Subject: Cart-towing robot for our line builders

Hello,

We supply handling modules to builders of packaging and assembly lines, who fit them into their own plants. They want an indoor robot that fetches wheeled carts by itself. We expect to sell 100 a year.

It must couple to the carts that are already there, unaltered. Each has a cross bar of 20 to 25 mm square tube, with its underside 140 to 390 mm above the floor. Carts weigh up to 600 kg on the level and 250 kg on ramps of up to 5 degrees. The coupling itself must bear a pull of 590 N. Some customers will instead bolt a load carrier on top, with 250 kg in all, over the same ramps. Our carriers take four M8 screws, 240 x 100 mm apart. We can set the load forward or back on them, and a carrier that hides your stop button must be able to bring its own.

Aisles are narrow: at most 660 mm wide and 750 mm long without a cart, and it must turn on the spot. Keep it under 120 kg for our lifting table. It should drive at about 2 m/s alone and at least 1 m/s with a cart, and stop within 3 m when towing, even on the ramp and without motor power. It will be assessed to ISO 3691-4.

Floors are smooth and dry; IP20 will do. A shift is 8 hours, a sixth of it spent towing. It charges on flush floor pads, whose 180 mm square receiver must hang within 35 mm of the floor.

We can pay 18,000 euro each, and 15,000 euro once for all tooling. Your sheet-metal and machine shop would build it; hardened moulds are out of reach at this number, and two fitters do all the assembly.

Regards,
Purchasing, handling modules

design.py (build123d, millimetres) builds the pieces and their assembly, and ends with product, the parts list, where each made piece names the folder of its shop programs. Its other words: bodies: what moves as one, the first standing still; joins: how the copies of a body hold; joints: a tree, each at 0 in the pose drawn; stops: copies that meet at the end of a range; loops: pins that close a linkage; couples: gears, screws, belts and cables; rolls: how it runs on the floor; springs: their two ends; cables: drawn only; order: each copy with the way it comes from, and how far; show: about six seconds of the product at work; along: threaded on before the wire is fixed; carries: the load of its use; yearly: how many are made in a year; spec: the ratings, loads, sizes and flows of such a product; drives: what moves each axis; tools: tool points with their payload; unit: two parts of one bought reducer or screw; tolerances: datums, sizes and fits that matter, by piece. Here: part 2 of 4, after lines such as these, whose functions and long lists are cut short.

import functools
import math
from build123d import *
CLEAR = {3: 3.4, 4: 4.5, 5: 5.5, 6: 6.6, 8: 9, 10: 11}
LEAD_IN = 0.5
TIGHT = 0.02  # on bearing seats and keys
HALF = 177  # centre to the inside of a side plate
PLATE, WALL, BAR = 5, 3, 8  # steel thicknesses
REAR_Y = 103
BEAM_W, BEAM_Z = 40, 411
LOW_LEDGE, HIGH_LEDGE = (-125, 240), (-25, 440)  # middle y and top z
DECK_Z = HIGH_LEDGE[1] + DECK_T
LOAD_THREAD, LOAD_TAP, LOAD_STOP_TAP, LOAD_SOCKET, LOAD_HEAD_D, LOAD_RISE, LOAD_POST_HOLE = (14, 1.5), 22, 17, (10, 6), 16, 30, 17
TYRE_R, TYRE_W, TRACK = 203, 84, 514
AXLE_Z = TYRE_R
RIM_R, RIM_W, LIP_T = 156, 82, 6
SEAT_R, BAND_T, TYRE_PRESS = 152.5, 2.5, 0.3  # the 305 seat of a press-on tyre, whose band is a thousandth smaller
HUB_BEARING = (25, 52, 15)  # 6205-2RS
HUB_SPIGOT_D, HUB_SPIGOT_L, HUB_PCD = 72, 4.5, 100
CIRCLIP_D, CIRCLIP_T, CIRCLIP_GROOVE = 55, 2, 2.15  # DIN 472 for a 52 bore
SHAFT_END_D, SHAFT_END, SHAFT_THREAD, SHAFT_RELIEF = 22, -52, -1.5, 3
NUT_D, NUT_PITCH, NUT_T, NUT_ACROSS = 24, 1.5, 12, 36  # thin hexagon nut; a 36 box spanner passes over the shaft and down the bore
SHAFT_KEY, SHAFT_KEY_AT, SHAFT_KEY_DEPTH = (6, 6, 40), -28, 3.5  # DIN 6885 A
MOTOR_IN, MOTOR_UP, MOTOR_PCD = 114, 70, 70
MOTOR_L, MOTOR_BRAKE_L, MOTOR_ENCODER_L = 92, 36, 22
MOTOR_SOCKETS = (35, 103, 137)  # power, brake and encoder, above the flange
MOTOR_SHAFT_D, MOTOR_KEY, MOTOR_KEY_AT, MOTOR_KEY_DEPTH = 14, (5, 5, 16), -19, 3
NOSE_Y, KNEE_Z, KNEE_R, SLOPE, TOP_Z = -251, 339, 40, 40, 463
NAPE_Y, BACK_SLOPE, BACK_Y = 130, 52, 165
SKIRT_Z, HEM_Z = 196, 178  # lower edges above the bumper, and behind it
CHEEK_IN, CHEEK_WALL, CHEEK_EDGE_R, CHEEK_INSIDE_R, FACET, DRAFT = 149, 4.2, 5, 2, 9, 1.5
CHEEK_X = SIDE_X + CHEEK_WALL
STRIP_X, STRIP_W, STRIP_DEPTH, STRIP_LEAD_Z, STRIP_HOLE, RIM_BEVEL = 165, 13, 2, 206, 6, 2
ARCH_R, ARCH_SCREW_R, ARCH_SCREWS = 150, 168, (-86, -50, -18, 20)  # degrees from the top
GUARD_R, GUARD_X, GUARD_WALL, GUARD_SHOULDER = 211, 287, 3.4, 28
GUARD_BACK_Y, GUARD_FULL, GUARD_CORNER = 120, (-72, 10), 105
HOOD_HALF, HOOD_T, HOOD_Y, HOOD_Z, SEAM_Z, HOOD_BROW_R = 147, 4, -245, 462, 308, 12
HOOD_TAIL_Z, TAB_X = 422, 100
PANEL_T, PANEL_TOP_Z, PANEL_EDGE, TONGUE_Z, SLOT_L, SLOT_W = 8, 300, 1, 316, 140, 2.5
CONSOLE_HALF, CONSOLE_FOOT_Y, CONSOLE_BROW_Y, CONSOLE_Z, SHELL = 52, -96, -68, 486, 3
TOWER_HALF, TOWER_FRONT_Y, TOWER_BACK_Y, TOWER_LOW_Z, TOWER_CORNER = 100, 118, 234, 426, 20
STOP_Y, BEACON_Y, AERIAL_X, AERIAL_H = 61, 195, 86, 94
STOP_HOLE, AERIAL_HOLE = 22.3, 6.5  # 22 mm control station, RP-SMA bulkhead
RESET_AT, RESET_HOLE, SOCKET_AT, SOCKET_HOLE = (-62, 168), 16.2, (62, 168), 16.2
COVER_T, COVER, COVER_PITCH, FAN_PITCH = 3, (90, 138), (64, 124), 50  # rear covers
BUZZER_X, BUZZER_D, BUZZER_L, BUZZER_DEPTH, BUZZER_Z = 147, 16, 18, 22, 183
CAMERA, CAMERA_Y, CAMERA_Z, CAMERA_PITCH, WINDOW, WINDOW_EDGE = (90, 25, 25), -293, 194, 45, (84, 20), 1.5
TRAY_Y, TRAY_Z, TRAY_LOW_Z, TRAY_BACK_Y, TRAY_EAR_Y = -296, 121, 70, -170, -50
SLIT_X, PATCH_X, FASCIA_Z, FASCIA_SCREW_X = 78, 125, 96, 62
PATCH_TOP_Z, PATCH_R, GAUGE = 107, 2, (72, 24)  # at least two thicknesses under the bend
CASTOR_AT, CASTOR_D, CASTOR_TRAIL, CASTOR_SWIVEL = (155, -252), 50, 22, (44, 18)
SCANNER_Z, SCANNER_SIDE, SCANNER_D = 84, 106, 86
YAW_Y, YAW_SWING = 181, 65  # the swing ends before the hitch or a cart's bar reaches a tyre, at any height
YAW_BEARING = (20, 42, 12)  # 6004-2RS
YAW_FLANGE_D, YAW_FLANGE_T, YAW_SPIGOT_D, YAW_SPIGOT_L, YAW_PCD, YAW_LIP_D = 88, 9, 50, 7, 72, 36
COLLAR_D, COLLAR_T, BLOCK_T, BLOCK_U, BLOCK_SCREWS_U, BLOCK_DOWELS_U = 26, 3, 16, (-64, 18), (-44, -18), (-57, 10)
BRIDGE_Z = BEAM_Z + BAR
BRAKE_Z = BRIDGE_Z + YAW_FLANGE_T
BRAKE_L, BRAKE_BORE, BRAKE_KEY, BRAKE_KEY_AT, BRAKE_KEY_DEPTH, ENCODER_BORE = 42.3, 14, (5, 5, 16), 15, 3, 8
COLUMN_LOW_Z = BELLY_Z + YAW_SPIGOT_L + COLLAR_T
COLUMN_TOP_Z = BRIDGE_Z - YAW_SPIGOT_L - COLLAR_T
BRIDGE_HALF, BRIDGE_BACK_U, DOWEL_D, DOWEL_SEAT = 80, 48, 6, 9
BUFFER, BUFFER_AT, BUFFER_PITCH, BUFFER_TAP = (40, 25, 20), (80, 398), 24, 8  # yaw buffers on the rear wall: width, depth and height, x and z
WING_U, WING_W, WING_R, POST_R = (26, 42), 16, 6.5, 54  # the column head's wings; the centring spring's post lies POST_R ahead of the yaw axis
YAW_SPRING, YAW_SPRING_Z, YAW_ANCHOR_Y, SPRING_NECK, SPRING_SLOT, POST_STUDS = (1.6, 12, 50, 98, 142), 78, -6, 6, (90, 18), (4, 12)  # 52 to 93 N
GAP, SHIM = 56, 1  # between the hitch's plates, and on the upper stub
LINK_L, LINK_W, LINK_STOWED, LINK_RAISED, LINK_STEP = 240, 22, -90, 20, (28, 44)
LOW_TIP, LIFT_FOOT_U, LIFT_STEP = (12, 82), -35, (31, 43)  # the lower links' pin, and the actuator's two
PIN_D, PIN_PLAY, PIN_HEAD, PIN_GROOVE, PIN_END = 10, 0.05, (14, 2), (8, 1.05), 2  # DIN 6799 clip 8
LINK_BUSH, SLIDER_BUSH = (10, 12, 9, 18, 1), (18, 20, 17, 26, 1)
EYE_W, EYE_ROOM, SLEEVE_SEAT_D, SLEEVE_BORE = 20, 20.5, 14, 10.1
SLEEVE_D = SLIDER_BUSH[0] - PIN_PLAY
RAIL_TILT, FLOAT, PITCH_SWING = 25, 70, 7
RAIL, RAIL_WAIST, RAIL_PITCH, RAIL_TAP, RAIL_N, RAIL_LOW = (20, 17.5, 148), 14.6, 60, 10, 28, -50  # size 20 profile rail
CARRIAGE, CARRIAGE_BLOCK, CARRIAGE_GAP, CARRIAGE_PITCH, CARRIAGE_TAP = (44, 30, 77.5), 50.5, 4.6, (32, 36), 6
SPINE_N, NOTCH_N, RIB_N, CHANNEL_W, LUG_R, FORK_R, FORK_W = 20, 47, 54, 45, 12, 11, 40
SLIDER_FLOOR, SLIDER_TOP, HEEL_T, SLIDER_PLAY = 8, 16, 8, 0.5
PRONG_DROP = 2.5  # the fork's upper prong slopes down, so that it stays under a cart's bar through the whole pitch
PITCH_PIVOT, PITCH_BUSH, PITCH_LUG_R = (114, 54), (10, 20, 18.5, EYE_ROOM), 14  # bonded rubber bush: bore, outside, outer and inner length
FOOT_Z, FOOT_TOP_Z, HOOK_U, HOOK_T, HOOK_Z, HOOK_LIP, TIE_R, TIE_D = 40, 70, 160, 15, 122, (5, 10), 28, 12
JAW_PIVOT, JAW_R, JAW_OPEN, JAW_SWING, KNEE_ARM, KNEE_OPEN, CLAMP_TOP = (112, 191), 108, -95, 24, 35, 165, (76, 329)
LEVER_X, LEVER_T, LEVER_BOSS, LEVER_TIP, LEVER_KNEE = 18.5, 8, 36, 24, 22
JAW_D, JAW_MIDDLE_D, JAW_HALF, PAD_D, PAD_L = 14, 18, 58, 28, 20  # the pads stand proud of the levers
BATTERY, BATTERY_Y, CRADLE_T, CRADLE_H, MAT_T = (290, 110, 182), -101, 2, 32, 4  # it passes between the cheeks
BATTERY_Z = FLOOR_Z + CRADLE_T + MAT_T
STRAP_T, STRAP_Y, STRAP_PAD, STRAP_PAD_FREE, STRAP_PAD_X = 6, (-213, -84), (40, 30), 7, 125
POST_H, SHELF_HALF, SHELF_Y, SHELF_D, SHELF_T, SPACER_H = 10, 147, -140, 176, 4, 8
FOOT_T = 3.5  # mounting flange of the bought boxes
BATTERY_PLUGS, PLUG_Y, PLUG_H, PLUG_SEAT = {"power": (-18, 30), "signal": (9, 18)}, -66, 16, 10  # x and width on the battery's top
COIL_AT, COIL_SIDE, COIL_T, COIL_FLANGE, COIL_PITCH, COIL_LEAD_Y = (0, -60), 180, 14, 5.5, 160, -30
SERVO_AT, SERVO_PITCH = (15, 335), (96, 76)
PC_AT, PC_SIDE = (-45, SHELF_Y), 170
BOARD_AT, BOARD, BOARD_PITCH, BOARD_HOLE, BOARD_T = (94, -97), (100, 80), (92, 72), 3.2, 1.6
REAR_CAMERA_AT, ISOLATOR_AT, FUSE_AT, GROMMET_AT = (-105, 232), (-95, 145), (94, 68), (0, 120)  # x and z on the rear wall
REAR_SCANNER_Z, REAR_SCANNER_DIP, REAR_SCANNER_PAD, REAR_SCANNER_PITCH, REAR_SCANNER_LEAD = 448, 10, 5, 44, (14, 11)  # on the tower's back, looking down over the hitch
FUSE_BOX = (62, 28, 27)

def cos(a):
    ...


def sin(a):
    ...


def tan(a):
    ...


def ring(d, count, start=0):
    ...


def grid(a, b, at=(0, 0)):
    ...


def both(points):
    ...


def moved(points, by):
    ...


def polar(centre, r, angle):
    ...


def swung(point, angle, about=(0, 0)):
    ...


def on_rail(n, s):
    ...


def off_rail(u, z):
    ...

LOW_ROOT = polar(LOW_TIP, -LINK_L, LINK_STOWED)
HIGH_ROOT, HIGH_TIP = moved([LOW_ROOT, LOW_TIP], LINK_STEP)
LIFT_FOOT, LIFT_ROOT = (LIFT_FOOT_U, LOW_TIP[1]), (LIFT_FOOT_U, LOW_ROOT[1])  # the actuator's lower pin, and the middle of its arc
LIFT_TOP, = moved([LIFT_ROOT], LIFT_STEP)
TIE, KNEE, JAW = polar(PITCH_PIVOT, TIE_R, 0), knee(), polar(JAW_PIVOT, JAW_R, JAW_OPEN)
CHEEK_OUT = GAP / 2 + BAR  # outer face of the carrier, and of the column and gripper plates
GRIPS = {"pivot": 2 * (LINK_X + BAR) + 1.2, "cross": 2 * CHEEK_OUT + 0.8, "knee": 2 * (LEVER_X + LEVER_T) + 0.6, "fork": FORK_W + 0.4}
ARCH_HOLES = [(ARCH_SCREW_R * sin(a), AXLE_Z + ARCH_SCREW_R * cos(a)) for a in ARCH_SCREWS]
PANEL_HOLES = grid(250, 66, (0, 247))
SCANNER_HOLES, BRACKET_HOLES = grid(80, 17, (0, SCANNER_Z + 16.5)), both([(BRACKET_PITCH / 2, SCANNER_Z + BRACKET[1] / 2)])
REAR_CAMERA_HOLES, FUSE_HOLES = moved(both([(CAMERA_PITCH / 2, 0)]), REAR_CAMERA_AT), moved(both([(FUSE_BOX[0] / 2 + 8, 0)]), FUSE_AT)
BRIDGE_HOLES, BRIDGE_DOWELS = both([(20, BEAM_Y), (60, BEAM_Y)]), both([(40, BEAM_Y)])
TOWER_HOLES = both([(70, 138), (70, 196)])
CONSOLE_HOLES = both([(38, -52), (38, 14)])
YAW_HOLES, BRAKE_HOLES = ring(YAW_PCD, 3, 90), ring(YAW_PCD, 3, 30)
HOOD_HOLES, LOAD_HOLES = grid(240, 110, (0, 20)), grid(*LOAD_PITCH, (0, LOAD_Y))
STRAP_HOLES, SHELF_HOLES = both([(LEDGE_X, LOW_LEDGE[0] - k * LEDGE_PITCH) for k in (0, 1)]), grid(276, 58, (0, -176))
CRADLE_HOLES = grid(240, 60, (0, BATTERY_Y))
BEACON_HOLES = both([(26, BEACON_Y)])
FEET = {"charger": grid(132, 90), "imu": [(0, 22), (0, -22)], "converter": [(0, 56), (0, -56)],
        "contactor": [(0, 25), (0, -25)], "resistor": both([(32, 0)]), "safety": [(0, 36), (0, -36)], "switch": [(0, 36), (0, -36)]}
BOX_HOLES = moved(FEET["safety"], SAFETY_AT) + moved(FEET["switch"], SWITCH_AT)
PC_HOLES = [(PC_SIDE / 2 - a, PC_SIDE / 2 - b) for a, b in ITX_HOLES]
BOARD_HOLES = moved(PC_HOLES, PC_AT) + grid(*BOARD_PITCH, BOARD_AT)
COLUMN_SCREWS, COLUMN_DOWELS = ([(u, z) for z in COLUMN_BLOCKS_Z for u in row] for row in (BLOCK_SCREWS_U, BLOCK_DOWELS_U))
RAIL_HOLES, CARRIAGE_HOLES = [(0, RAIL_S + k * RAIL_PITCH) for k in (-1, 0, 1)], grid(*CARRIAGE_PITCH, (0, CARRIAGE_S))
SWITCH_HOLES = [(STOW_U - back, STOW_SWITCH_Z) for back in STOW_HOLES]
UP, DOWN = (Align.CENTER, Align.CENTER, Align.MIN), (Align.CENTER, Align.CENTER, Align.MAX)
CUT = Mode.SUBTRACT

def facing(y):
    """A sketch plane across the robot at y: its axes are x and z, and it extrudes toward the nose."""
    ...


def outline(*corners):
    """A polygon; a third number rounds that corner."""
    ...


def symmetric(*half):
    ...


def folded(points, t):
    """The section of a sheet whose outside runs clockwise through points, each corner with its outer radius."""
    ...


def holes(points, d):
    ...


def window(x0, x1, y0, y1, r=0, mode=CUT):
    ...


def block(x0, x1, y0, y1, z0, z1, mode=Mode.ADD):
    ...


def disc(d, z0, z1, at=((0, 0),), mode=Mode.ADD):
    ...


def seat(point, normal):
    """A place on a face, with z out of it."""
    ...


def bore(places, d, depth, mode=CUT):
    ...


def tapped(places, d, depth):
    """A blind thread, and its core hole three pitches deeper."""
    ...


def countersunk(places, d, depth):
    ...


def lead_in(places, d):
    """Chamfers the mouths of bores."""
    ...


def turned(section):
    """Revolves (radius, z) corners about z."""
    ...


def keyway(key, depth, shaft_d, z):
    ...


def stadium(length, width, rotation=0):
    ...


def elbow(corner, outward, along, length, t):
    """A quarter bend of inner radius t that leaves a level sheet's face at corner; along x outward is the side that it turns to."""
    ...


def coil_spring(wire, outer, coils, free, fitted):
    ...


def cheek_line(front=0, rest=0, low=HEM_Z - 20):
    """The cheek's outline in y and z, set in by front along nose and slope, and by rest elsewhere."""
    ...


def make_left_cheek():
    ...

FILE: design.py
def make_right_cheek():
    with BuildPart() as cheek:
        add(mirror(make_left_cheek(), Plane.YZ, mode=Mode.PRIVATE))
    return cheek.part


def guard_section(wall=0, past=0):
    """Half the left mudguard's solid form as (x, radius), less wall."""
    return outline((CHEEK_X + wall, 0), (CHEEK_X + wall, GUARD_R - wall - (GUARD_X - CHEEK_X) * tan(DRAFT), GUARD_SHOULDER - wall),
                   (GUARD_X + past, GUARD_R - wall + past * tan(DRAFT)), (GUARD_X + past, 0))


def guard_corner(turn, way, r=GUARD_CORNER):
    """Angle from the top, and x, of a point that lies turn degrees round the front (-1) or rear (1) corner at radius r."""
    return GUARD_FULL[way > 0] + way * math.degrees(r * sin(turn) / GUARD_R), GUARD_X - GUARD_CORNER + r * cos(turn)


def make_left_mudguard():
    with BuildPart() as guard:
        revolve(Plane.XZ * guard_section(), Axis.X)
        revolve(Plane.XZ * guard_section(GUARD_WALL, 1), Axis.X, mode=CUT)
        block(0, GUARD_X + 1, -GUARD_R - 1, GUARD_BACK_Y, HEM_Z - AXLE_Z, GUARD_R + 1, Mode.INTERSECT)
        for way in (-1, 1):
            for turn in range(3, 74, 7):
                angle, x = guard_corner(turn, way)
                with BuildSketch(Plane((0, 0, 0), (1, 0, 0), (0, -cos(angle), sin(angle)))):
                    window(x + 0.2 * (turn == 3), GUARD_X + 5, GUARD_R - 15, GUARD_R + 5, mode=Mode.ADD)
            loft(mode=CUT)
        with BuildSketch(Plane.YZ.offset(CHEEK_X)):
            Circle(ARCH_R)
            with Locations(*moved(ARCH_HOLES, (0, -AXLE_Z))):
                Circle(CLEAR[5] / 2)
        extrude(amount=GUARD_WALL, mode=CUT)
    return guard.part


def make_right_mudguard():
    with BuildPart() as guard:
        add(mirror(make_left_mudguard(), Plane.YZ, mode=Mode.PRIVATE))
    return guard.part


def make_hood():
    nose, knee, brow, nape = cheek_line(HOOD_Y - NOSE_Y - 2, TOP_Z - HOOD_Z)[:4]
    knee_z = knee[1] - (knee[0] - HOOD_Y) * tan(SLOPE)
    with BuildPart() as hood:
        with BuildSketch(Plane.YZ):
            add(folded([(HOOD_Y, SEAM_Z), (HOOD_Y, knee_z, KNEE_R - 4), (*brow, HOOD_BROW_R), (*nape, HOOD_BROW_R), (nape[0] + (HOOD_Z - HOOD_TAIL_Z) / tan(BACK_SLOPE), HOOD_TAIL_Z)], HOOD_T))
        extrude(amount=HOOD_HALF, both=True)
        with BuildSketch(Plane.XY.offset(HOOD_Z)):
            window(-TOWER_HALF - 1, TOWER_HALF + 1, TOWER_FRONT_Y - 1, TOWER_BACK_Y, 4, Mode.ADD)
            with Locations((0, STOP_Y)):
                Circle(26)
            with Locations(*HOOD_HOLES):
                Circle(CLEAR[5] / 2)
            with Locations(*CONSOLE_HOLES):
                Circle(CLEAR[4] / 2)
            with Locations(*LOAD_HOLES):
                Circle(LOAD_POST_HOLE / 2)
        extrude(amount=-60, mode=CUT)
    return hood.part


def make_hood_tab():
    # Glued inside the hood; it hooks behind the front panel's tongue
    y, grip = HOOD_Y + HOOD_T, PANEL_T - HOOD_T + 0.4
    with BuildPart() as tab:
        with BuildSketch(Plane.YZ):
            add(outline((y, TONGUE_Z + 0.5), (y, TONGUE_Z + 6), (y + grip + 3, TONGUE_Z + 6), (y + grip + 3, TONGUE_Z - 10), (y + grip + 1.5, TONGUE_Z - 10), (y + grip, TONGUE_Z - 7), (y + grip, TONGUE_Z + 0.5)))
        extrude(amount=25, both=True)
    return tab.part


INSERT_D, INSERT_L = 5, 5  # M4 heat-set insert
SLOT_Z = SEAM_Z - SLOT_W / 2 - 0.25


def make_front_panel():
    with BuildPart() as panel:
        block(-HOOD_HALF, HOOD_HALF, HOOD_Y, HOOD_Y + PANEL_T, SKIRT_Z, TONGUE_Z)
        block(-HOOD_HALF, HOOD_HALF, HOOD_Y, HOOD_Y + HOOD_T, PANEL_TOP_Z, TONGUE_Z, CUT)
        chamfer(panel.faces().sort_by(Axis.Y)[0].edges().sort_by(Axis.Z)[-1], PANEL_EDGE)
        extrude(facing(HOOD_Y + PANEL_T) * Pos(0, SLOT_Z) * stadium(SLOT_L, SLOT_W), PANEL_T, mode=CUT)
        bore([seat((x, HOOD_Y + PANEL_T, z), (0, 1, 0)) for x, z in PANEL_HOLES], INSERT_D, INSERT_L + 1)
    return panel.part


def make_console():
    run = CONSOLE_BROW_Y - CONSOLE_FOOT_Y
    back = TOWER_FRONT_Y - 1
    with BuildPart() as console:
        with BuildSketch(Plane.YZ):
            add(outline((CONSOLE_FOOT_Y, HOOD_Z), (CONSOLE_BROW_Y, CONSOLE_Z), (back, CONSOLE_Z), (back, HOOD_Z)))
        extrude(amount=CONSOLE_HALF, both=True)
        with BuildSketch(Plane.YZ):
            add(outline((CONSOLE_FOOT_Y + 5, HOOD_Z), (CONSOLE_FOOT_Y + 5 + run * 7 / 8, CONSOLE_Z - SHELL), (back - SHELL, CONSOLE_Z - SHELL), (back - SHELL, HOOD_Z)))
        extrude(amount=CONSOLE_HALF - SHELL, both=True, mode=CUT)
        for s in (1, -1):  # ribs take the blow on the stop button
            block(SHELL - CONSOLE_HALF, CONSOLE_HALF - SHELL, STOP_Y + s * 24, STOP_Y + s * (24 + SHELL), HOOD_Z + 4, CONSOLE_Z - SHELL)
        disc(11, HOOD_Z, CONSOLE_Z - SHELL, CONSOLE_HOLES)
        disc(INSERT_D, HOOD_Z, HOOD_Z + INSERT_L + 3, CONSOLE_HOLES, CUT)
        disc(STOP_HOLE, CONSOLE_Z - SHELL, CONSOLE_Z, [(0, STOP_Y)], CUT)
    return console.part


REAR_SCANNER_SEAT = Plane((0, TOWER_BACK_Y + REAR_SCANNER_PAD, REAR_SCANNER_Z), (-1, 0, 0), (0, cos(REAR_SCANNER_DIP), -sin(REAR_SCANNER_DIP)))
REAR_SCANNER_HOLES, REAR_SCANNER_GRIP = [REAR_SCANNER_SEAT.location * Pos(x, y) for x, y in both([(REAR_SCANNER_PITCH / 2, 0)])], 10


def make_tower():
    # Covers the yaw brake, and carries beacon, aerials and rear scanner
    top = CONSOLE_Z - SHELL
    with BuildPart() as tower:
        with BuildSketch(Plane.XY.offset(TOWER_LOW_Z)):
            add(symmetric((TOWER_HALF, TOWER_FRONT_Y, 5), (TOWER_HALF, TOWER_BACK_Y - TOWER_CORNER, 12), (TOWER_HALF - TOWER_CORNER, TOWER_BACK_Y, 12)))
        extrude(amount=CONSOLE_Z - TOWER_LOW_Z)
        offset(amount=-SHELL, openings=tower.faces().sort_by(Axis.Z)[0])
        chamfer(tower.faces().sort_by(Axis.Z)[-1].outer_wire().edges(), 1.5)
        disc(11, BRIDGE_Z, top, TOWER_HOLES)
        disc(INSERT_D, BRIDGE_Z, BRIDGE_Z + INSERT_L + 3, TOWER_HOLES, CUT)
        block(-45, 45, TOWER_FRONT_Y, TOWER_FRONT_Y + SHELL, TOWER_LOW_Z, HOOD_Z + 8, CUT)  # cable way
        disc(AERIAL_HOLE, top, CONSOLE_Z, both([(AERIAL_X, BEACON_Y)]), CUT)
        disc(CLEAR[4], top, CONSOLE_Z, BEACON_HOLES, CUT)
        disc(8, top, CONSOLE_Z, [(0, BEACON_Y + 22)], CUT)
        disc(RESET_HOLE, top, CONSOLE_Z, [RESET_AT], CUT)
        disc(SOCKET_HOLE, top, CONSOLE_Z, [SOCKET_AT], CUT)
        with BuildSketch(REAR_SCANNER_SEAT):  # the scanner's sloping pad
            window(-30, 30, -8, 24, 3, Mode.ADD)
        extrude(amount=-REAR_SCANNER_GRIP)
        bore(REAR_SCANNER_HOLES, CLEAR[4], REAR_SCANNER_GRIP)
        bore([at * Pos(0, REAR_SCANNER_LEAD[0]) for at in REAR_SCANNER_HOLES], REAR_SCANNER_LEAD[1], REAR_SCANNER_GRIP + 2)  # its leads
    return tower.part


def make_rear_cover():
    # Comes straight back beside the hitch with its fan, and frees a wheel brake's hand release
    with BuildPart() as cover:
        with BuildSketch(facing(COVER_T)):
            RectangleRounded(*COVER, 5)
            holes(grid(*COVER_PITCH) + grid(FAN_PITCH, FAN_PITCH), CLEAR[4])
            with GridLocations(0, 8, 1, 5):
                SlotOverall(46, 4.5, mode=CUT)
        extrude(amount=COVER_T)
    return cover.part


# ---------------------------------------------------------------- mounts for the electrics

def make_battery_cradle():
    t, x, y = CRADLE_T, BATTERY[0] / 2 + 0.5 - CRADLE_T, BATTERY[1] / 2 + 0.5 - CRADLE_T
    with BuildPart() as cradle:
        with BuildSketch():
            RectangleRounded(2 * x, 2 * y, t)
            holes(moved(CRADLE_HOLES, (0, -BATTERY_Y)), CLEAR[5])
        extrude(amount=t)
        for s in (1, -1):
            elbow((0, s * y, 0), (0, s, 0), (s, 0, 0), 2 * x - 12, t)
            block(6 - x, x - 6, s * (y + t), s * (y + 2 * t), 2 * t, CRADLE_H)
            elbow((s * x, 0, 0), (s, 0, 0), (0, -s, 0), 2 * y - 12, t)
            block(s * (x + t), s * (x + 2 * t), 6 - y, y - 6, 2 * t, CRADLE_H)
    return cradle.part


def make_battery_mat():
    with BuildPart() as mat:
        with BuildSketch():
            RectangleRounded(BATTERY[0] - 6, BATTERY[1] - 6, 4)
            holes(moved(CRADLE_HOLES, (0, -BATTERY_Y)), 14)
        extrude(amount=MAT_T)
    return mat.part


def make_battery_strap():
    # Holds the battery down and carries the electronics plate
    (front, back), ears = STRAP_Y, (STRAP_HOLES[1][1] - 10, STRAP_HOLES[0][1] + 10)
    with BuildPart() as strap:
        with BuildSketch():
            add(symmetric((SHELF_HALF, front, 5), (SHELF_HALF, ears[0], 5), (HALF - 2, ears[0], 5), (HALF - 2, ears[1], 5), (SHELF_HALF, ears[1], 5), (SHELF_HALF, back, 5)))
            window(25 - SHELF_HALF, SHELF_HALF - 25, front + 16, back - 36, 12)
            holes(STRAP_HOLES, CLEAR[6])
            holes(SHELF_HOLES, 5)
        extrude(amount=STRAP_T)
    return strap.part


def make_electronics_plate():
    # No lead passes through it, so it lifts out between the cheeks with its leads on
    with BuildPart() as plate:
        with BuildSketch():
            window(-SHELF_HALF, SHELF_HALF, SHELF_Y - SHELF_D / 2, SHELF_Y + SHELF_D / 2, 5, Mode.ADD)
            holes(SHELF_HOLES, CLEAR[5])
            holes(BOARD_HOLES, 3)
            holes(BOX_HOLES, 4)
        extrude(amount=-SHELF_T)
    return plate.part


def make_io_board():
    # Drives both hitch actuators, the yaw brake, lights and buzzer
    with BuildPart() as board:
        with BuildSketch():
            Rectangle(*BOARD)
            holes(grid(*BOARD_PITCH), BOARD_HOLE)
        extrude(amount=BOARD_T)
    return board.part


# ---------------------------------------------------------------- hitch

def make_bridge():
    # Holds the hitch's upper bearing
    with BuildPart() as bridge:
        with BuildSketch(Plane.XY.offset(BEAM_Z)):
            window(-BRIDGE_HALF, BRIDGE_HALF, REAR_Y - BEAM_W, YAW_Y + BRIDGE_BACK_U, 12, Mode.ADD)
            holes([(0, YAW_Y)], YAW_SPIGOT_D + 0.2)
            holes(moved(YAW_HOLES, (0, YAW_Y)), 5)
            holes(BRIDGE_HOLES, CLEAR[8])
            holes(BRIDGE_DOWELS, DOWEL_D + 0.03)
        extrude(amount=BAR)
        countersunk([seat((x, y, BEAM_Z), (0, 0, -1)) for x, y in TOWER_HOLES], 4, BAR)  # the column head's wings pass under them
    return bridge.part


def yaw_housing_section():
    r, c, floor = (YAW_BEARING[1] - TIGHT) / 2, LEAD_IN, YAW_BEARING[2] - YAW_SPIGOT_L
    return [(r + c, -YAW_SPIGOT_L), (YAW_SPIGOT_D / 2 - c, -YAW_SPIGOT_L), (YAW_SPIGOT_D / 2, c - YAW_SPIGOT_L), (YAW_SPIGOT_D / 2, 0), (YAW_FLANGE_D / 2 - c, 0), (YAW_FLANGE_D / 2, c),
            (YAW_FLANGE_D / 2, YAW_FLANGE_T), (YAW_LIP_D / 2, YAW_FLANGE_T), (YAW_LIP_D / 2, floor), (r, floor), (r, c - YAW_SPIGOT_L)]


def make_yaw_housing():
    with BuildPart() as housing:
        turned(yaw_housing_section())
        countersunk([Pos(x, y, YAW_FLANGE_T) for x, y in YAW_HOLES], 5, YAW_FLANGE_T)
        disc(4, 0, YAW_FLANGE_T, BRAKE_HOLES, CUT)
    return housing.part


STUB_PRESS = 0.04


def stub_section(collar, *tail):
    """Press seat, collar and bearing seat, from the block's face at z = 0; tail gives further (diameter, end) steps."""
    r, c, end = YAW_BEARING[0] / 2, LEAD_IN, COLLAR_T + YAW_BEARING[2]
    line = [(0, -BLOCK_T), (r - c, -BLOCK_T), (r + STUB_PRESS / 2, 1.5 - BLOCK_T), (r + STUB_PRESS / 2, 0), (COLLAR_D / 2, 0), (COLLAR_D / 2, collar), (r + TIGHT / 4, collar), (r + TIGHT / 4, end - c), (r - c, end)]
    for d, z in tail:
        line += [(d / 2, end), (d / 2, z - c), (d / 2 - c, z)]
        end = z
    return line + [(0, end)]


STUB_TAIL = ((BRAKE_BORE - 0.02, BRAKE_Z + BRAKE_L - 2 - COLUMN_TOP_Z), (ENCODER_BORE - 0.04, BRAKE_Z + BRAKE_L + 9 - COLUMN_TOP_Z))
STUB_KEY_Z = BRAKE_Z + BRAKE_KEY_AT - COLUMN_TOP_Z


def make_lower_stub():
    with BuildPart() as stub:
        turned(stub_section(COLLAR_T))
    return stub.part


def make_upper_stub():
    # A shim on its collar is picked to suit the welded frame's height
    with BuildPart() as stub:
        turned(stub_section(COLLAR_T - SHIM, *STUB_TAIL))
        keyway(BRAKE_KEY, BRAKE_KEY_DEPTH, BRAKE_BORE, STUB_KEY_Z)
    return stub.part


def column_holes():
    """The stub's seat, and the threads and dowels that keep the two stubs in line."""
    disc(YAW_BEARING[0], -BLOCK_T / 2, BLOCK_T / 2, mode=CUT)
    lead_in([seat((0, 0, s * BLOCK_T / 2), (0, 0, s)) for s in (1, -1)], YAW_BEARING[0])
    tapped([seat((s * GAP / 2, u, 0), (s, 0, 0)) for s in (1, -1) for u in BLOCK_SCREWS_U], 6, 14)
    bore([seat((s * GAP / 2, u, 0), (s, 0, 0)) for s in (1, -1) for u in BLOCK_DOWELS_U], DOWEL_D - TIGHT, DOWEL_SEAT)


def make_column_block():
    with BuildPart() as part:
        block(-GAP / 2, GAP / 2, *BLOCK_U, -BLOCK_T / 2, BLOCK_T / 2)
        disc(8, -BLOCK_T / 2, BLOCK_T / 2, [(0, -POST_R)], CUT)
        column_holes()
    return part.part


def make_column_head():
    # At each end of the swing a wing lies flat on a buffer, above all that lifts
    def at_stop(x, back=0):
        return swung((x, REAR_Y + BUFFER[1] - YAW_Y + back), YAW_SWING)

    (front, back), tip = WING_U, BUFFER_AT[0] + BUFFER[0] / 2 + 5
    u = at_stop(tip)[1]
    with BuildPart() as head:
        with BuildSketch():
            add(symmetric((GAP / 2, BLOCK_U[0]), (GAP / 2, front, WING_R), (at_stop(tip)[0] - (u - front) / tan(YAW_SWING), front, 4), (*at_stop(tip), 4), (*at_stop(tip, WING_W), 4),
                          (GAP / 2 + 22, back + 10, 40), (GAP / 4, back, 40)))
        extrude(amount=BLOCK_T / 2, both=True)
        column_holes()
    return head.part

def make_column_plate():
    # Its front edge stands back from the centring spring and the cables; stowed, the carrier's lugs butt on its rear edge if they are knocked
    (front, back), low, top = BLOCK_U, COLUMN_LOW_Z + BLOCK_T, COLUMN_TOP_Z - BLOCK_T
    butt, (low_u, low_z), (high_u, high_z) = LOW_TIP[0] - LUG_R - 1.5, LOW_ROOT, HIGH_ROOT
    with BuildPart() as plate:
        with BuildSketch(Plane.YZ):
            add(outline((front, COLUMN_LOW_Z, 3), (back, COLUMN_LOW_Z, 3), (back, low, 3), (butt, low, 3), (butt, 100, 20), (-14, 135, 40), (-14, 215, 80), (low_u + 14, low_z - 5, 60), (high_u + 19, high_z + 7, 14),
                        (back, top - 2, 6), (back, COLUMN_TOP_Z, 3), (front, COLUMN_TOP_Z, 3), (front, top - 4, 10), (-41, 358, 40), (-41, low, 3), (front, low, 3)))
            holes(COLUMN_SCREWS, CLEAR[6])
            holes(COLUMN_DOWELS, DOWEL_D + 0.03)
            holes([LIFT_TOP], SLEEVE_SEAT_D)
            holes([LOW_ROOT, HIGH_ROOT], 8)
            holes(SWITCH_HOLES, 4)
        extrude(amount=BAR)
    return plate.part


def make_yaw_spring():
    return coil_spring(*YAW_SPRING)


def make_lift_link():
    with BuildPart() as link:
        with BuildSketch():
            with Locations((LINK_L / 2, 0)):
                SlotCenterToCenter(LINK_L, LINK_W)
            with Locations((0, 0), (LINK_L, 0)):
                Circle(LINK_W / 2 + 2)
            holes([(0, 0), (LINK_L, 0)], LINK_BUSH[1])
        extrude(amount=BAR)
        lead_in([Pos(x, 0, BAR) for x in (0, LINK_L)], LINK_BUSH[1])
    return link.part


CARRIAGE_N = RAIL_N + CARRIAGE[1]
SLIDER_N, SLIDER_HALF = CARRIAGE_N + SLIDER_FLOOR, GAP / 2 - SLIDER_BUSH[4] - 0.2
HEEL_N, HEEL_S = NOTCH_N + SLIDER_PLAY, (RAIL_LOW - 1 - HEEL_T, RAIL_LOW - 1)
NOTCH_S, FORK_AT = (HEEL_S[0], HEEL_S[1] + FLOAT), off_rail(*LIFT_FOOT)


def carrier_profile():
    low, top = NOTCH_S[0] - 7, RAIL_LOW + RAIL[2]
    return outline((-LUG_R, LUG_R, LUG_R - 0.5), (-LUG_R, -8, 9), (SPINE_N, -23, 10.5), (SPINE_N, -45, 3), (NOTCH_N - 1, low, 3), (RIB_N, low, 1), (RIB_N, 45, 20),
                   (RAIL_N + 6, top, 3), (SPINE_N, top, 4), (SPINE_N, LUG_R, 10.5))


def fork_profile():
    n, s = FORK_AT
    with BuildSketch(mode=Mode.PRIVATE) as fork:
        with Locations(FORK_AT):
            Circle(FORK_R)
        add(outline(polar(FORK_AT, FORK_R, -90 - RAIL_TILT), (4, -15.5), (SPINE_N + 1, 0), (SPINE_N + 1, s + FORK_R + 16), (SPINE_N, s + FORK_R + 16), (SPINE_N, s + FORK_R, 10.5), (n, s + FORK_R)))
    return fork.sketch


def make_carrier():
    # Hangs on the four links and holds the rail; its fork takes the actuator's eye, and the ends of the notch in its ribs stop the float
    with BuildPart() as carrier:
        extrude(Plane.YZ * carrier_profile(), CHEEK_OUT, both=True)
        extrude(Plane.YZ * fork_profile(), FORK_W / 2, both=True)
        for at, half in (((0, 0), CHEEK_OUT), (FORK_AT, FORK_W / 2)):
            bore([seat((half, *at), (1, 0, 0))], PIN_D, 2 * half)
            lead_in([seat((s * half, *at), (s, 0, 0)) for s in (1, -1)], PIN_D)
        block(-EYE_ROOM / 2, EYE_ROOM / 2, FORK_AT[0] - FORK_R, SPINE_N, -RAIL[2], RAIL[2], CUT)
        block(-CHANNEL_W / 2, CHANNEL_W / 2, RAIL_N, RIB_N, -RAIL[2], RAIL[2], CUT)
        block(-CHEEK_OUT, CHEEK_OUT, NOTCH_N, RIB_N, *NOTCH_S, CUT)
        countersunk([seat((x, SPINE_N, s), (0, -1, 0)) for x, s in RAIL_HOLES], 6, RAIL_N - SPINE_N)
        bore([seat((CHEEK_OUT, *off_rail(*HIGH_TIP)), (1, 0, 0))], 8, 2 * CHEEK_OUT)
    return carrier.part


TIE_SLOT = TIE_D + 2 * TIE_R * sin(PITCH_SWING)


def slider_profile():
    def level(n, z):
        """The point at this height on a line along the rail."""
        return n, (z - LOW_TIP[1] - n * sin(RAIL_TILT)) / cos(RAIL_TILT)

    low, high, end = PITCH_PIVOT[1] - PITCH_LUG_R, PITCH_PIVOT[1] + PITCH_LUG_R, TIE[0] + 4
    with BuildSketch(mode=Mode.PRIVATE) as profile:
        add(outline((HEEL_N, SLIDER_TOP), (SLIDER_N, SLIDER_TOP, 2), (*level(SLIDER_N, high), 12), (*off_rail(PITCH_PIVOT[0], high), PITCH_LUG_R),
                    (*off_rail(end, high - PRONG_DROP), 1), (*off_rail(end, low), 1), level(HEEL_N, low)))
        with Locations(off_rail(TIE[0] + TIE_SLOT, TIE[1])):
            SlotCenterToCenter(2 * TIE_SLOT, TIE_SLOT, rotation=-RAIL_TILT, mode=CUT)
    return profile.sketch


def make_slider():
    # Rides on the carriage, with its heel in the carrier's notch; two plain bushes in its lug take the moment that steers the cart, and its fork stops the pitch
    with BuildPart() as slider:
        extrude(Plane.YZ * slider_profile(), SLIDER_HALF, both=True)
        block(-SLIDER_HALF, SLIDER_HALF, HEEL_N, CARRIAGE_N, HEEL_S[1], SLIDER_TOP, CUT)
        block(-SLIDER_HALF, SLIDER_HALF, HEEL_N, RIB_N + 1, -RAIL[2], HEEL_S[0], CUT)
        countersunk([seat((x, SLIDER_N, s), (0, 1, 0)) for x, s in CARRIAGE_HOLES], 5, SLIDER_FLOOR)
        mouths = [seat((s * SLIDER_HALF, *off_rail(*PITCH_PIVOT)), (s, 0, 0)) for s in (1, -1)]
        bore(mouths[:1], PITCH_BUSH[1], 2 * SLIDER_HALF)
        lead_in(mouths, PITCH_BUSH[1])
    return slider.part


def make_gripper_plate():
    # Post, foot and hook in one; the hook's lip keeps a clamped bar from lifting out
    def leaning(s):
        """The front edge, which clears the carrier's ribs at the end of the pitch."""
        return swung(on_rail(RIB_N + 2, s), -PITCH_SWING, PITCH_PIVOT)

    end, lip_u, lip_z, throat = HOOK_U + HOOK_T, HOOK_U - HOOK_LIP[0], HOOK_Z - HOOK_LIP[1], JAW[0] - JAW_D / 2 - 1
    (pivot_u, pivot_z), (top_u, top_z), past_knee = JAW_PIVOT, CLAMP_TOP, KNEE[0] + 10
    with BuildPart() as plate:
        with BuildSketch(Plane.YZ):
            add(outline((on_rail(RIB_N + 4, -72)[0], FOOT_Z, 4), (end, FOOT_Z, 8), (end, FOOT_TOP_Z + 16, 30), (end - 6, HOOK_Z, 5), (HOOK_U, HOOK_Z, 2), (lip_u, lip_z + 3, 1), (lip_u, lip_z, 1), (HOOK_U, lip_z, 1),
                        (HOOK_U, FOOT_TOP_Z, 3), (throat, FOOT_TOP_Z, 7), (throat, 92, 8), (108, 106, 15), (pivot_u + 2, 160, 40), (pivot_u + 15, pivot_z, 24), (110, 226, 40),
                        (top_u + 11, top_z + 14, 11), (top_u - 16, top_z + 12, 11), (past_knee, 218, 30), (past_knee, 172, 15), (*leaning(-8), 20), (*leaning(-60), 20)))
            holes([PITCH_PIVOT, CLAMP_TOP], SLEEVE_SEAT_D)
            holes([JAW_PIVOT], PIN_D)
            holes([TIE], CLEAR[6])
        extrude(amount=BAR)
    return plate.part


def make_jaw_lever():
    # A bell crank, so the grip is the same on bars of any width; it is deep enough for a cart that is steered until the tyres slip
    jaw, knee_pin = moved([JAW, KNEE], (-JAW_PIVOT[0], -JAW_PIVOT[1]))
    with BuildPart() as crank:
        with BuildSketch(Plane.YZ):
            Circle(LEVER_BOSS / 2)
            for end, length, angle, d in ((jaw, JAW_R, JAW_OPEN, LEVER_TIP), (knee_pin, KNEE_ARM, KNEE_OPEN, LEVER_KNEE)):
                flank = math.degrees(math.acos((LEVER_BOSS - d) / 2 / length))
                with Locations(end):
                    Circle(d / 2)
                add(outline(*[polar(at, size / 2, angle + s * flank) for at, size, s in (((0, 0), LEVER_BOSS, 1), (end, d, 1), (end, d, -1), ((0, 0), LEVER_BOSS, -1))]))
            holes([(0, 0)], LINK_BUSH[1])
            holes([jaw], JAW_D)
            holes([knee_pin], PIN_D)
        extrude(amount=LEVER_T)
    return crank.part


def jaw_section():
    """Half the jaw's bar, from its end: the pad's seat, the lever's press seat and the shoulder."""
    r, pressed, c = JAW_D / 2 - 0.05, (JAW_D + STUB_PRESS) / 2, LEAD_IN
    return [(r - c, JAW_HALF), (r, JAW_HALF - c), (r, LEVER_X + LEVER_T + 1), (pressed, LEVER_X + LEVER_T), (pressed, LEVER_X), (JAW_MIDDLE_D / 2, LEVER_X)]


def make_jaw():
    # Its two pads square the cart's bar against the hook
    with BuildPart() as jaw:
        turned([(0, JAW_HALF), *jaw_section(), *[(r, -z) for r, z in jaw_section()[::-1]], (0, -JAW_HALF)])
    return jaw.part


def pin_section(grip):
    """A headed pin, with the underside of its head at z = 0."""
    r, end, c = (PIN_D - PIN_PLAY) / 2, grip + PIN_GROOVE[1] + PIN_END, LEAD_IN
    return [(0, -PIN_HEAD[1]), (PIN_HEAD[0] / 2, -PIN_HEAD[1]), (PIN_HEAD[0] / 2, 0), (r, 0), (r, end - c), (r - c, end), (0, end)]


def grooved_pin(grip):
    with BuildPart() as pin:
        turned(pin_section(grip))
        disc(PIN_D, grip, grip + PIN_GROOVE[1], mode=CUT)
        disc(PIN_GROOVE[0], grip, grip + PIN_GROOVE[1])
    return pin.part


def make_pivot_pin():
    return grooved_pin(GRIPS["pivot"])


def make_cross_pin():
    return grooved_pin(GRIPS["cross"])


def make_knee_pin():
    return grooved_pin(GRIPS["knee"])


def make_fork_pin():
    return grooved_pin(GRIPS["fork"])


SLEEVE_L = (GAP - EYE_ROOM) / 2


def sleeve_section():
    """From the pressed end; z = 0 is the shoulder."""
    r = (SLEEVE_SEAT_D + STUB_PRESS) / 2
    return [(r - LEAD_IN, 0.2 - BAR), (r, 1.2 - BAR), (r, 0), (SLEEVE_D / 2, 0), (SLEEVE_D / 2, SLEEVE_L - LEAD_IN), (SLEEVE_D / 2 - LEAD_IN, SLEEVE_L)]


def sleeve_bore():
    r = SLEEVE_BORE / 2
    return [(r + LEAD_IN, SLEEVE_L), (r, SLEEVE_L - LEAD_IN), (r, 0.2 - BAR + LEAD_IN), (r + LEAD_IN, 0.2 - BAR)]


def make_pin_sleeve():
    # Pressed into a plate, it guides the pin and centres an actuator's eye; at the pitch pivot it clamps the rubber bush and is the journal of a plain one
    with BuildPart() as sleeve:
        turned(sleeve_section() + sleeve_bore())
    return sleeve.part


# ---------------------------------------------------------------- bought: wheels and drive

BAND_HALF = RIM_W / 2 - LIP_T


def make_tyre():
    # Solid rubber, vulcanised onto its band
    half = TYRE_W / 2
    side = [(TYRE_R, half - 7, 4), (172, half, 30), (167, half), (166, half - 1.5), (RIM_R + 2, half - 1.5), (RIM_R + 0.3, BAND_HALF), (SEAT_R + BAND_T, BAND_HALF)]
    with BuildPart() as tyre:
        turned([*side, *[(c[0], -c[1], *c[2:]) for c in side[::-1]]])
    return tyre.part


def make_tyre_band():
    with BuildPart() as band:
        disc(2 * (SEAT_R + BAND_T), -BAND_HALF, BAND_HALF)
        disc(2 * SEAT_R - TYRE_PRESS, -BAND_HALF, BAND_HALF, mode=CUT)
    return band.part


def make_bearing_ring(size, outer):
    d, big, width = size
    mid = d + 0.32 * (big - d)
    with BuildPart() as part:
        disc(big if outer else mid, 0, width)
        disc(mid + 0.1 if outer else d, 0, width, mode=CUT)
    return part.part


def make_washer(d, big, t):
    with BuildPart() as washer:
        disc(big, 0, t)
        disc(d, 0, t, mode=CUT)
    return washer.part


def make_bore_clip():
    with BuildPart() as clip:
        disc(CIRCLIP_D, 0, CIRCLIP_T)
        disc(46.5, 0, CIRCLIP_T, mode=CUT)
        block(0, CIRCLIP_D, -6, 6, 0, CIRCLIP_T, CUT)
    return clip.part


def make_lock_nut():
    # Its chamfered face bears on the inner ring alone
    face, corner = 16.6, NUT_ACROSS / 2 / cos(30)
    rise = (corner - face) * tan(30)
    with BuildPart() as nut:
        turned([(NUT_D / 2, 0), (face, 0), (corner, rise), (corner, NUT_T - rise), (face, NUT_T), (NUT_D / 2, NUT_T)])
        add(make_ring_nut(NUT_D - 1, NUT_ACROSS, NUT_T), mode=Mode.INTERSECT)
    return nut.part


def make_key(key):
    with BuildPart() as part:
        extrude(Plane.YZ * stadium(key[2], key[0], 90), key[1])
    return part.part


def make_gearbox_case():
    # Its origin lies on the axle in the side plate's outer face, with +x up
    with BuildPart() as case:
        with BuildSketch(Plane.XY.offset(-PLATE)):
            RectangleRounded(90, 90, 8)
        extrude(amount=-12)
        disc(HUB_BEARING[1] - 0.06, -PLATE, -1)
        disc(86, -76, -PLATE)
        with BuildSketch(Plane.YZ.offset(-38)):
            with Locations((0, -MOTOR_IN)):
                RectangleRounded(76, 76, 8)
        extrude(amount=76)
        block(38, MOTOR_UP, -31, 31, -MOTOR_IN - 31, -MOTOR_IN + 31)
        disc(35.2, -40, 0, mode=CUT)
        disc(64, -72, -40, mode=CUT)
        disc(20, -MOTOR_IN - 12, -72, mode=CUT)
        bore([seat((MOTOR_UP, 0, -MOTOR_IN), (1, 0, 0))], 26.2, MOTOR_UP)
        bore([seat((MOTOR_UP - 13.9, 0, -MOTOR_IN), (1, 0, 0))], 36.2, 10.2)
        bore([seat((MOTOR_UP, 0, -MOTOR_IN), (1, 0, 0))], 50.05, 4)
        bore([seat((MOTOR_UP, y, z - MOTOR_IN), (1, 0, 0)) for y, z in ring(MOTOR_PCD, 4, 45)], 5, 13)
        disc(8, -PLATE - 12, -PLATE, ring(HUB_PCD, 4, 45), CUT)
    return case.part


def make_gearbox_output():
    with BuildPart() as output:
        disc(35, -58, -2)
        disc(62, -71.8, -58)  # planet carrier
        disc(62, -46, -40.2)
        disc(14, -MOTOR_IN - 8, -71.8)
        disc(SHAFT_END_D + 0.02, SHAFT_END - 2, 0, mode=CUT)
        block(0, SHAFT_END_D / 2 + 2.8, -SHAFT_KEY[0] / 2, SHAFT_KEY[0] / 2, SHAFT_END - 2, 0, CUT)
    return output.part


def make_gearbox_input():
    # Its keyed bore takes the motor's shaft
    with BuildPart() as hub:
        disc(26, 8 - MOTOR_UP, -5)
        disc(36, -24, -14)
        disc(MOTOR_SHAFT_D + 0.02, -32, 0, mode=CUT)
        block(0, MOTOR_SHAFT_D / 2 + 2.3, -MOTOR_KEY[0] / 2, MOTOR_KEY[0] / 2, -32, 0, CUT)
    return hub.part


def make_motor_case():
    # 60 mm servo frame
    with BuildPart() as case:
        with BuildSketch():
            RectangleRounded(60, 60, 3)
            holes(ring(MOTOR_PCD, 4, 45), CLEAR[5])
        extrude(amount=7)
        add(motor_can(7, MOTOR_L))
        motor_plug(MOTOR_SOCKETS[0], 16)
        disc(50, -3, 0)
        disc(14.2, -3, MOTOR_L, mode=CUT)
        disc(31, 12, MOTOR_L - 10, mode=CUT)
    return case.part


def motor_can(z0, z1):
    with BuildPart(mode=Mode.PRIVATE) as can:
        with BuildSketch(Plane.XY.offset(z0)):
            Rectangle(60, 60)
            Rectangle(58, 58, rotation=45, mode=Mode.INTERSECT)
        extrude(amount=z1 - z0)
    return can.part


def motor_plug(z, size):
    """A keyed angle plug on the motor's front."""
    block(-10, 10, -43, -25, z - size / 2, z + size / 2)


def make_motor_brake():
    with BuildPart() as brake:
        add(motor_can(MOTOR_L, MOTOR_L + MOTOR_BRAKE_L))
        motor_plug(MOTOR_SOCKETS[1], 10)
        block(-4, 4, 25, 50, MOTOR_L + 5, MOTOR_L + 10)  # hand release, behind its side's rear cover
        bore([seat((0, 60, MOTOR_L + 7.5), (0, 1, 0))], 12, 12, Mode.ADD)
        disc(10.2, MOTOR_L, MOTOR_L + MOTOR_BRAKE_L, mode=CUT)
        disc(46, MOTOR_L + 4, MOTOR_L + 10, mode=CUT)
    return brake.part


def make_motor_encoder():
    z = MOTOR_L + MOTOR_BRAKE_L
    with BuildPart() as cap:
        disc(56, z, z + MOTOR_ENCODER_L)
        fillet(cap.edges().sort_by(Axis.Z)[-1], 4)
        motor_plug(MOTOR_SOCKETS[2], 12)
        disc(34, z, z + 12, mode=CUT)
    return cap.part


def make_motor_rotor():
    with BuildPart() as rotor:
        disc(MOTOR_SHAFT_D, -30, MOTOR_L - 2)
        keyway(MOTOR_KEY, MOTOR_KEY_DEPTH, MOTOR_SHAFT_D, MOTOR_KEY_AT)
        disc(30, 12.3, MOTOR_L - 10.3)  # magnets
        disc(10, MOTOR_L - 2, MOTOR_L + MOTOR_BRAKE_L + 6)
        disc(44, MOTOR_L + 4.3, MOTOR_L + 9.7)  # brake disc
        disc(30, MOTOR_L + MOTOR_BRAKE_L + 5, MOTOR_L + MOTOR_BRAKE_L + 6)  # code disc
    return rotor.part


CASTOR_AXLE_Z = CASTOR_D / 2 - TRAY_LOW_Z


def make_castor_head():
    with BuildPart() as head:
        disc(36, -4, 0)
        fillet(head.edges().sort_by(Axis.Z)[-1], 2)
        disc(10, 0, 15)
        disc(14, -8.4, -4)
        disc(19, -8.4, -6.4)
    return head.part


def make_castor_fork():
    with BuildPart() as fork:
        with BuildSketch(Plane.XY.offset(-4.2)):
            Circle(18)
            window(-13, 20, -13, 13, mode=Mode.ADD)
            Circle(7.1, mode=CUT)
        extrude(amount=-2)
        for s in (1, -1):
            with BuildSketch(facing(s * 12)):
                add(outline((-13, -4.2), (20, -4.2), (CASTOR_TRAIL + 11, CASTOR_AXLE_Z - 12, 8), (CASTOR_TRAIL - 12, CASTOR_AXLE_Z - 5, 12), (-13, -18, 10)))
            extrude(amount=1, both=True)
            with BuildSketch(facing(s * 13.75)):  # the side pedal
                add(outline((-20, -9), (2, -9), (9, -40, 2), (-8, -20, 12), (-20, -16)))
            extrude(amount=0.75, both=True)
            with BuildSketch(facing(s * 15)):  # its folded lip
                add(outline((-1, -9), (2, -9), (8, -35), (5, -35)))
            extrude(amount=1.5, both=True)
            extrude(facing(s * 13) * Pos(14, -23) * stadium(14, 3), 0.8, both=True)  # a pressed rib
        block(-22, -20, -14.5, 14.5, -16, -9)
        guards = [seat((CASTOR_TRAIL, s * 11, CASTOR_AXLE_Z), (0, s, 0)) for s in (1, -1)]  # thread guards
        bore(guards, 29, 1.5, Mode.ADD)
        bore(guards, 16, 1.5)
        with BuildSketch(facing(17), facing(-13)):  # the axle bolt's head and nut
            with Locations((CASTOR_TRAIL, CASTOR_AXLE_Z)):
                RegularPolygon(5, 6, major_radius=False)
        extrude(amount=4)
        bore([seat((CASTOR_TRAIL, 17, CASTOR_AXLE_Z), (0, 1, 0))], 6, 35.5, Mode.ADD)
    return fork.part


def make_wheel_centre(hole, length):
    with BuildPart() as centre:
        side = [(hole / 2, length / 2), (hole / 2 + 3.5, length / 2), (hole / 2 + 4.5, 6), (16, 6), (17, 8.5), (19, 8.5)]
        turned([*side, *[(r, -z) for r, z in side[::-1]]])
    return centre.part


def make_wheel_tread(d, width):
    with BuildPart() as tread:
        turned([(19, -width / 2), (d / 2, -width / 2, 3), (d / 2, width / 2, 3), (19, width / 2)])
    return tread.part


# ---------------------------------------------------------------- bought: sensors, lights and controls

def make_light_strip():
    with BuildPart() as strip:
        with BuildSketch(Plane.YZ):
            a, b = cheek_line(-0.5), cheek_line(STRIP_DEPTH)
            add(outline(*a[:3], *b[2::-1]))
            window(NOSE_Y - 10, 0, SKIRT_Z, TOP_Z, mode=Mode.INTERSECT)
        extrude(amount=STRIP_W / 2 - 0.1, both=True)
    return strip.part


CAMERA_LENSES = {-29: 9, -7: 13, 22: 9, 35: 8}


def make_camera():
    # It looks along -y from its face at y = 0
    with BuildPart() as camera:
        extrude(facing(CAMERA[1]) * stadium(CAMERA[0], CAMERA[2]), CAMERA[1])
        for x, d in CAMERA_LENSES.items():
            bore([seat((x, 0, 0), (0, -1, 0))], d, 1.5)
            with Locations(seat((x, 1.5, 0), (0, -1, 0))):  # the lens's ring
                Cone(d / 2 - 0.3, d / 2 - 0.8, 1, align=UP)
                Cylinder(3.05, 1, align=UP, mode=CUT)
        bore([seat((s * CAMERA_PITCH / 2, CAMERA[1], 0), (0, 1, 0)) for s in (1, -1)], 3, 6)
    return camera.part


def make_camera_lens():
    with BuildPart() as lens:
        turned([(0, -1.5), (3, -1.5), (3, -0.8), (1.5, -0.1), (0, -0.1)])
    return lens.part


def make_front_scanner():
    base = TRAY_Z - WALL - 1 - SCANNER_Z
    with BuildPart() as scanner:
        with BuildSketch():
            add(symmetric((SCANNER_SIDE / 2, -SCANNER_SIDE / 2, 30), (SCANNER_SIDE / 2, SCANNER_SIDE / 2, 3)))
        extrude(amount=base)
        turned([(0, base), (SCANNER_D / 2, base), (SCANNER_D / 2, base + 9), (36, base + 11), (41, 74), (41, 80, 3), (0, 80)])
        bore([seat((x, SCANNER_SIDE / 2, z - SCANNER_Z), (0, 1, 0)) for x, z in SCANNER_HOLES], 5, 10)
    return scanner.part


def make_rear_scanner():
    # Its origin lies between the two threads in its back; it looks along +z, and y is up
    with BuildPart() as scanner:
        with BuildSketch(facing(26)):
            add(symmetric((30, 0, 2), (30, 60, 20)))
        extrude(amount=48)
        revolve(Plane.XY.offset(30) * outline((0, 26), (28, 26), (24, 64, 4), (0, 64)), Axis((0, 0, 30), (0, 1, 0)))
        bore([seat((x, y, 0), (0, 0, -1)) for x, y in both([(REAR_SCANNER_PITCH / 2, 0)])], 4, 10)
    return scanner.part


def make_floor_sensor(side):
    # Its face fills the tray's cut-out, and its ear takes the screw; y = 0 is the inside of the tray
    with BuildPart() as sensor:
        with BuildSketch(facing(0)):
            window(side * (SLIT_X - 1), side * (PATCH_X - 0.4), TRAY_LOW_Z + 2, PATCH_TOP_Z - 0.4, PATCH_R, Mode.ADD)
            with Locations((side * (SLIT_X - 3), FASCIA_Z)):
                Circle(4.6)
        extrude(amount=WALL - 0.4)
        block(side * (SLIT_X - 1), side * PATCH_X, -WALL, 0.6 - WALL, TRAY_LOW_Z + 11, TRAY_LOW_Z + 12, CUT)
        block(side * (FASCIA_SCREW_X - 6), side * PATCH_X, 0, 12, TRAY_LOW_Z + 2, PATCH_TOP_Z)
        bore([seat((side * FASCIA_SCREW_X, 0, FASCIA_Z), (0, -1, 0))], 4, 10)
    return sensor.part


def make_gauge():
    # A snap-in panel unit; z = 0 is the panel's face
    with BuildPart() as gauge:
        with BuildSketch():
            RectangleRounded(GAUGE[0] + 4, GAUGE[1] + 4, 2)
        extrude(amount=1.2)
        with BuildSketch():
            RectangleRounded(GAUGE[0] - 0.3, GAUGE[1] - 0.3, 1)
        extrude(amount=-16)
        for s in (1, -1):
            extrude(Plane.XZ * outline((s * (GAUGE[0] / 2 - 1), -WALL - 0.1), (s * (GAUGE[0] / 2 + 0.5), -WALL - 0.1), (s * (GAUGE[0] / 2 - 1), -11)), 4, both=True)
        block(-14, 16, -4, 10, 0.6, 1.2, CUT)
        block(-15, 17, -5, 11, -0.4, 0.6, CUT)
        disc(11, 0.2, 1.2, [(-27, 0)], CUT)
        disc(8, 0.2, 1.6, [(-27, 0)])
        disc(4, 0.6, 1.2, [(22, 8)], CUT)
    return gauge.part


def make_gauge_window():
    with BuildPart() as glass:
        block(-15, 17, -5, 11, -0.4, 0.6)
    return glass.part


def make_buzzer():
    with BuildPart() as buzzer:
        disc(BUZZER_D - 0.1, -BUZZER_L, 0)
        disc(1.6, -2, 0, [(0, 0), *ring(8, 6)], CUT)
    return buzzer.part


def make_stop_body():
    with BuildPart() as body:
        disc(29, 0, 23)
        with PolarLocations(15, 14):
            with Locations((0, 0, 8)):
                Cylinder(1.5, 15, align=UP, mode=CUT)
        disc(22, -13, 0)
    return body.part


def make_stop_head():
    with BuildPart() as head:
        turned([(0, 23), (15.5, 23), (16, 35, 1), (20, 36, 1.2), (20, 39.5, 2), (0, 41)])
    return head.part


def make_stop_contacts():
    with BuildPart() as contacts:
        block(-14, 14, -14, 14, -19, -13)
        block(-10, 10, -19, 19, -47, -19)
    return contacts.part


def make_ring_nut(d, big, t):
    with BuildPart() as nut:
        with BuildSketch():
            RegularPolygon(big / 2, 6, major_radius=False)
            Circle(d / 2, mode=CUT)
        extrude(amount=t)
    return nut.part


def make_beacon_base():
    with BuildPart() as base:
        turned([(0, 0), (34, 0), (34, 25), (32, 25), (32, 22), (32.6, 22), (32.6, 20), (0, 20)])
        disc(4, 0, 16, moved(BEACON_HOLES, (0, -BEACON_Y)), CUT)
    return base.part


def make_beacon_lens():
    with BuildPart() as lens:
        turned([(30, 20), (32.6, 20), (32.6, 22), (32, 22), (32, 25), (34, 25), (33, 44, 5), (0, 45), (0, 42), (30, 41, 3)])
        with PolarLocations(34.3, 24):
            with Locations((0, 0, 28)):
                Cylinder(1.4, 14, align=UP, mode=CUT)
    return lens.part


def make_aerial():
    with BuildPart() as aerial:
        turned([(0, -10), (3, -10), (3, 0), (8, 0), (7, AERIAL_H, 6), (0, AERIAL_H)])
    return aerial.part


def make_reset_button():
    with BuildPart() as button:
        disc(19, 0, 2)
        disc(16, -26, 0)
    return button.part


def make_carrier_socket():
    with BuildPart() as socket:
        disc(20, 0, 2)
        disc(12, 2, 12)
        disc(16, -14, 0)
    return socket.part


def make_bridging_plug():
    with BuildPart() as plug:
        disc(15, 3, 15)
        disc(12, 3, 12, mode=CUT)
        chamfer(plug.edges().sort_by(Axis.Z)[-1], 1)
    return plug.part


def make_isolator():
    # z = 0 is the inside of the wall
    with BuildPart() as switch:
        disc(46, -36, 0)
        disc(22, 0, 14)
        block(-3, 3, -10, 10, 14, 28)
        disc(8, -46, -36, both([(13, 0)]))
    return switch.part


def make_grommet(hole, inside, panel):
    r, lip = hole / 2, 0.575 * hole
    with BuildPart() as grommet:
        turned([(inside / 2, -panel - 1.5), (lip, -panel - 1.5), (lip, -panel), (r, -panel), (r, 0), (lip, 0), (lip, 1.5), (inside / 2, 1.5)])
    return grommet.part


def make_hood_rest():
    with BuildPart() as rest:
        Cone(8.4, 10, HOOD_Z - HOOD_T - DECK_Z, align=DOWN)
    return rest.part


# ---------------------------------------------------------------- bought: power and control

def footed_box(width, depth, height, feet, fins=0):
    with BuildPart() as box:
        with BuildSketch():
            RectangleRounded(max(width, *(2 * x + 12 for x, _ in feet)), max(depth, *(2 * y + 12 for _, y in feet)), 3)
            holes(feet, CLEAR[4])
        extrude(amount=FOOT_T)
        with BuildSketch():
            RectangleRounded(width, depth, 3)
        extrude(amount=height)
        for k in range(fins):
            x = (k + 1) * width / (fins + 1) - width / 2
            block(x - 2.5, x + 2.5, -depth, depth, height - 10, height, CUT)
    return box.part


def make_fuse_box():
    # It drops into the rear wall, and its lid opens outside; z = 0 is the wall's face
    width, height, depth = FUSE_BOX
    with BuildPart() as box:
        with BuildSketch():
            RectangleRounded(width + 28, height + 6, 3)
            holes(moved(FUSE_HOLES, (-FUSE_AT[0], -FUSE_AT[1])), CLEAR[4])
        extrude(amount=FOOT_T)
        with BuildSketch(Plane.XY.offset(-depth)):
            RectangleRounded(width, height, 3)
        extrude(amount=depth + 12)
    return box.part


def plug_nose(width, tight=0):
    """Keyed by one cut corner."""
    x, y = width / 2 - 3 + tight, 6 + tight
    return outline((-x, -y), (x, -y), (x, y - 3), (x - 3, y), (-x, y))


def make_battery_plug(kind):
    # An angle plug with a latch; its leads leave rearward
    width = BATTERY_PLUGS[kind][1]
    with BuildPart() as plug:
        with BuildSketch():
            window(-width / 2, width / 2, -10, 14, 2, Mode.ADD)
        extrude(amount=PLUG_H)
        extrude(plug_nose(width, TIGHT), -PLUG_SEAT)
    return plug.part


def make_battery():
    # Both sockets are on top, so it goes in and comes out with no plug on it
    with BuildPart() as battery:
        with BuildSketch():
            RectangleRounded(*BATTERY[:2], 6)
        extrude(amount=BATTERY[2])
        for x, width in BATTERY_PLUGS.values():
            extrude(Pos(x, PLUG_Y - BATTERY_Y, BATTERY[2]) * plug_nose(width), -PLUG_SEAT, mode=CUT)
        for s in (1, -1):
            block(s * 60, s * 130, 18, 40, BATTERY[2] - 18, BATTERY[2], CUT)  # grips
    return battery.part


def make_strap_pad():
    # Drawn as it sits, squeezed by a third between strap and battery
    with BuildPart() as pad:
        with BuildSketch():
            RectangleRounded(*STRAP_PAD, 2)
        extrude(amount=BATTERY_Z + BATTERY[2] - LOW_LEDGE[1])
    return pad.part


def make_coil():
    with BuildPart() as coil:
        with BuildSketch():
            RectangleRounded(COIL_SIDE, COIL_SIDE, 10)
            holes(grid(COIL_PITCH, COIL_PITCH), CLEAR[5])
        extrude(amount=-COIL_T)
        disc(10, -COIL_T, -COIL_FLANGE, grid(COIL_PITCH, COIL_PITCH), CUT)
    return coil.part


def make_contactor():
    with BuildPart() as contactor:
        add(footed_box(20, 30, 6, FEET["contactor"]))
        disc(38, 0, 54)
        disc(6, 54, 64, [(0, 9), (0, -9)])
    return contactor.part


def make_servo_drive():
    # Its heat plate lies on z = 0; x is up
    with BuildPart() as drive:
        with BuildSketch():
            RectangleRounded(SERVO_PITCH[1] + 20, SERVO_PITCH[0] + 14, 4)
            holes(grid(*SERVO_PITCH[::-1]), CLEAR[4])
        extrude(amount=5)
        block(-48, 48, -40, 40, 5, 30)
        for z in MOTOR_SOCKETS[:2]:  # plugs for motor and brake
            x = AXLE_Z + MOTOR_UP + z - SERVO_AT[1]
            block(x - 6, x + 6, -26, 26, 30, 36)
    return drive.part

def make_computer():
    with BuildPart() as pc:
        with BuildSketch():
            Rectangle(PC_SIDE, PC_SIDE)
            holes(PC_HOLES, 3.96)
        extrude(amount=BOARD_T)
        block(-45, 35, -30, 50, BOARD_T, 38)  # cooler
        for k in range(9):
            block(-39 + k * 8, -35 + k * 8, -30, 50, 10, 38, CUT)
        block(-66, 66, -62, -48, BOARD_T, 30)  # memory
        block(-72, -50, -30, 50, BOARD_T, 5)  # solid-state drive
        block(62, 85, -40, 68, BOARD_T, 32)  # sockets
    return pc.part
